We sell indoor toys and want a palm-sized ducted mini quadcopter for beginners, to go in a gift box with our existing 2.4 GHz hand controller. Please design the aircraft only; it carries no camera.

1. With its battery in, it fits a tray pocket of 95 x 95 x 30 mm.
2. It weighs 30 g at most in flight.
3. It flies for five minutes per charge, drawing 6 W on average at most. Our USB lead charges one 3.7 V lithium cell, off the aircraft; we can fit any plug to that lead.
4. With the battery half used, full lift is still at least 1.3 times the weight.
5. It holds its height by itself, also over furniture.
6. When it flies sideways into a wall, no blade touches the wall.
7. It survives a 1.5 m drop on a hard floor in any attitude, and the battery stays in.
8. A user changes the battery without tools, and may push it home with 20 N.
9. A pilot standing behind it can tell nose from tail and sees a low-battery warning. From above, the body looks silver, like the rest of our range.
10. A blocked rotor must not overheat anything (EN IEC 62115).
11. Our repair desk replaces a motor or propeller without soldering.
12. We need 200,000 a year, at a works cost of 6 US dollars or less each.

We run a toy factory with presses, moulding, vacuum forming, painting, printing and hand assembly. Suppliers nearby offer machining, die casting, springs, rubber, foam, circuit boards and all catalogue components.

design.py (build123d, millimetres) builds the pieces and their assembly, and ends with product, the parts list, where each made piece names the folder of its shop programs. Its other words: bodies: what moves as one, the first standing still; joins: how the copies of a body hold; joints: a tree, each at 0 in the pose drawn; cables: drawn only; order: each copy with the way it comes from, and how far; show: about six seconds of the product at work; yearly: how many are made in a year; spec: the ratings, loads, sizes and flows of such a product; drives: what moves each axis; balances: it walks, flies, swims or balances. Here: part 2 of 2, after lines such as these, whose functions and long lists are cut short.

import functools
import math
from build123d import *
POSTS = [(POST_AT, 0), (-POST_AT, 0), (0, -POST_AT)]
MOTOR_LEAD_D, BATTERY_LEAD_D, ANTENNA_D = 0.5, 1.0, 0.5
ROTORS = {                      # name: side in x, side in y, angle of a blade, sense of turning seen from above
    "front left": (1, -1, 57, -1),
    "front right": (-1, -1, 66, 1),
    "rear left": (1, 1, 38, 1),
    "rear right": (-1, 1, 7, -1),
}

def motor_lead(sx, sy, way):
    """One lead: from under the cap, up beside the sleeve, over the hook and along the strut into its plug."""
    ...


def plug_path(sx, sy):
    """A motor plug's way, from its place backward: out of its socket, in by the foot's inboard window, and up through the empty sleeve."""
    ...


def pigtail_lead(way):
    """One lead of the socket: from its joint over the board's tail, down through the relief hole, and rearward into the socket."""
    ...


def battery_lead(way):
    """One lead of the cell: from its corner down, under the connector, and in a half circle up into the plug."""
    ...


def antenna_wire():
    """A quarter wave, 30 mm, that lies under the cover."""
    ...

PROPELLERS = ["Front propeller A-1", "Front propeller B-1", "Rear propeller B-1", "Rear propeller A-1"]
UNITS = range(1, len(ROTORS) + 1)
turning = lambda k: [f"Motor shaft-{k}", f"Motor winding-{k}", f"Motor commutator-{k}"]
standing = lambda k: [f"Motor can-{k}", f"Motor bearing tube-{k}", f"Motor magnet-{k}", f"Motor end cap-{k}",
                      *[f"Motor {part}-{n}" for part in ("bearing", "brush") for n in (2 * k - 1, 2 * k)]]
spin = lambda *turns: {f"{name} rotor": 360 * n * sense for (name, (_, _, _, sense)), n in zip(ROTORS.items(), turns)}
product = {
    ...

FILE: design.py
    # Rails: VBAT 3.7 V from the cell through the 9 A connector and its leads to J1: 1.3 A in a hover, 3 A at full throttle, 6.5 A with all four motors stalled and the cell sagging; +2V8 from U5, 40 mA.
    # Motors: front left Q1 and J2, front right Q2 and J3, rear left Q3 and J4, rear right Q4 and J5, 0.75 A each at full throttle; A has red and blue leads, B white and black.
    # A start or a stall draws 2.1 A for a moment: the controller sees a stall as a sag at the cell's divider, and cuts the motors within half a second.
    # On the board: inertial sensor U3 and barometer U4 on I2C, radio U2 on SPI with the wire antenna, white and red lights on Q5.
    # No brakes, encoders or stop button: the gates are pulled low in reset, and the battery plug is the disconnect.
    "cables": [
        *[{"d": MOTOR_LEAD_D, "finish": f"{colour} rubber", "through": motor_lead(sx, sy, way)}
          for sx, sy, _, sense in ROTORS.values() for way, colour in zip((1, -1), ("black", "white") if sense > 0 else ("red", "blue"))],
        *[{"d": BATTERY_LEAD_D, "finish": f"{colour} rubber", "through": lead(way)} for lead in (battery_lead, pigtail_lead) for way, colour in ((-1, "red"), (1, "black"))],
        {"d": ANTENNA_D, "finish": "black rubber", "through": antenna_wire()},
    ],
    "order": [
        {"put": ["Frame-1"]},
        {"group": "board", "steps": [
            {"put": ["Flight board-1"]},
            {"put": [f"Motor socket-{k}" for k in UNITS], "from": [0, 0, -1], "travel": 8}]},
        {"put": ["@board"], "from": [0, 0, 1], "travel": 20},
        {"put": [f"Board screw-{k + 1}" for k in range(len(POSTS))], "from": [0, 0, 1], "travel": 32},
        # Each motor's plug goes ahead of it, upright, down the sleeve and out of the foot; then the can is pressed home, and the slack is laid on the hook.
        *[step for k, (sx, sy, _, _) in zip(UNITS, ROTORS.values())
          for step in ({"put": [f"Motor plug-{k}"], "path": plug_path(sx, sy)}, {"put": standing(k) + turning(k), "from": [0, 0, 1], "travel": 25})],
        {"group": "cover", "steps": [{"put": ["Cover-1"]}, {"put": ["Barometer foam-1"], "from": [0, 0, -1], "travel": 12}]},
        {"put": ["@cover"], "from": [0, 0, 1], "travel": 45},
        {"put": PROPELLERS, "from": [0, 0, 1], "travel": 40},
        {"put": ["Battery-1", "Battery tape-1"], "from": [0, 1, 0], "travel": 60},
        # The socket came in on the board's leads, and lay up between the rear ducts while the cell went in.
        {"put": ["Battery socket-1"], "path": [[0, 3, 0], [0, 0, 6], [0, 30, 0]]},
        {"put": ["Battery plug-1"], "from": [0, 1, 0], "travel": 30},
    ],
    "show": [
        {"light": True, "seconds": 0.5},
        {"move": spin(1, 1, 1, 1), "seconds": 1.2},                         # arming
        {"move": spin(5, 5, 5, 5), "seconds": 1.6, "steady": True},         # climb
        {"move": spin(7, 7, 9, 9), "seconds": 1.4, "steady": True},         # nose down: the rear pair runs faster
        {"move": spin(11, 9, 11, 13), "seconds": 1.4, "steady": True},      # yaw: one diagonal runs faster
    ],
    "spec": {"size": [85, 85, 25], "grams": 22, "volts": 3.7, "watts": 6, "run_hours": 0.083, "use": "toy, indoor", "drop_mm": 1500,
             "loads": [{"on": "Battery-1", "newtons": 20, "way": [0, -1, 0]}]},
}
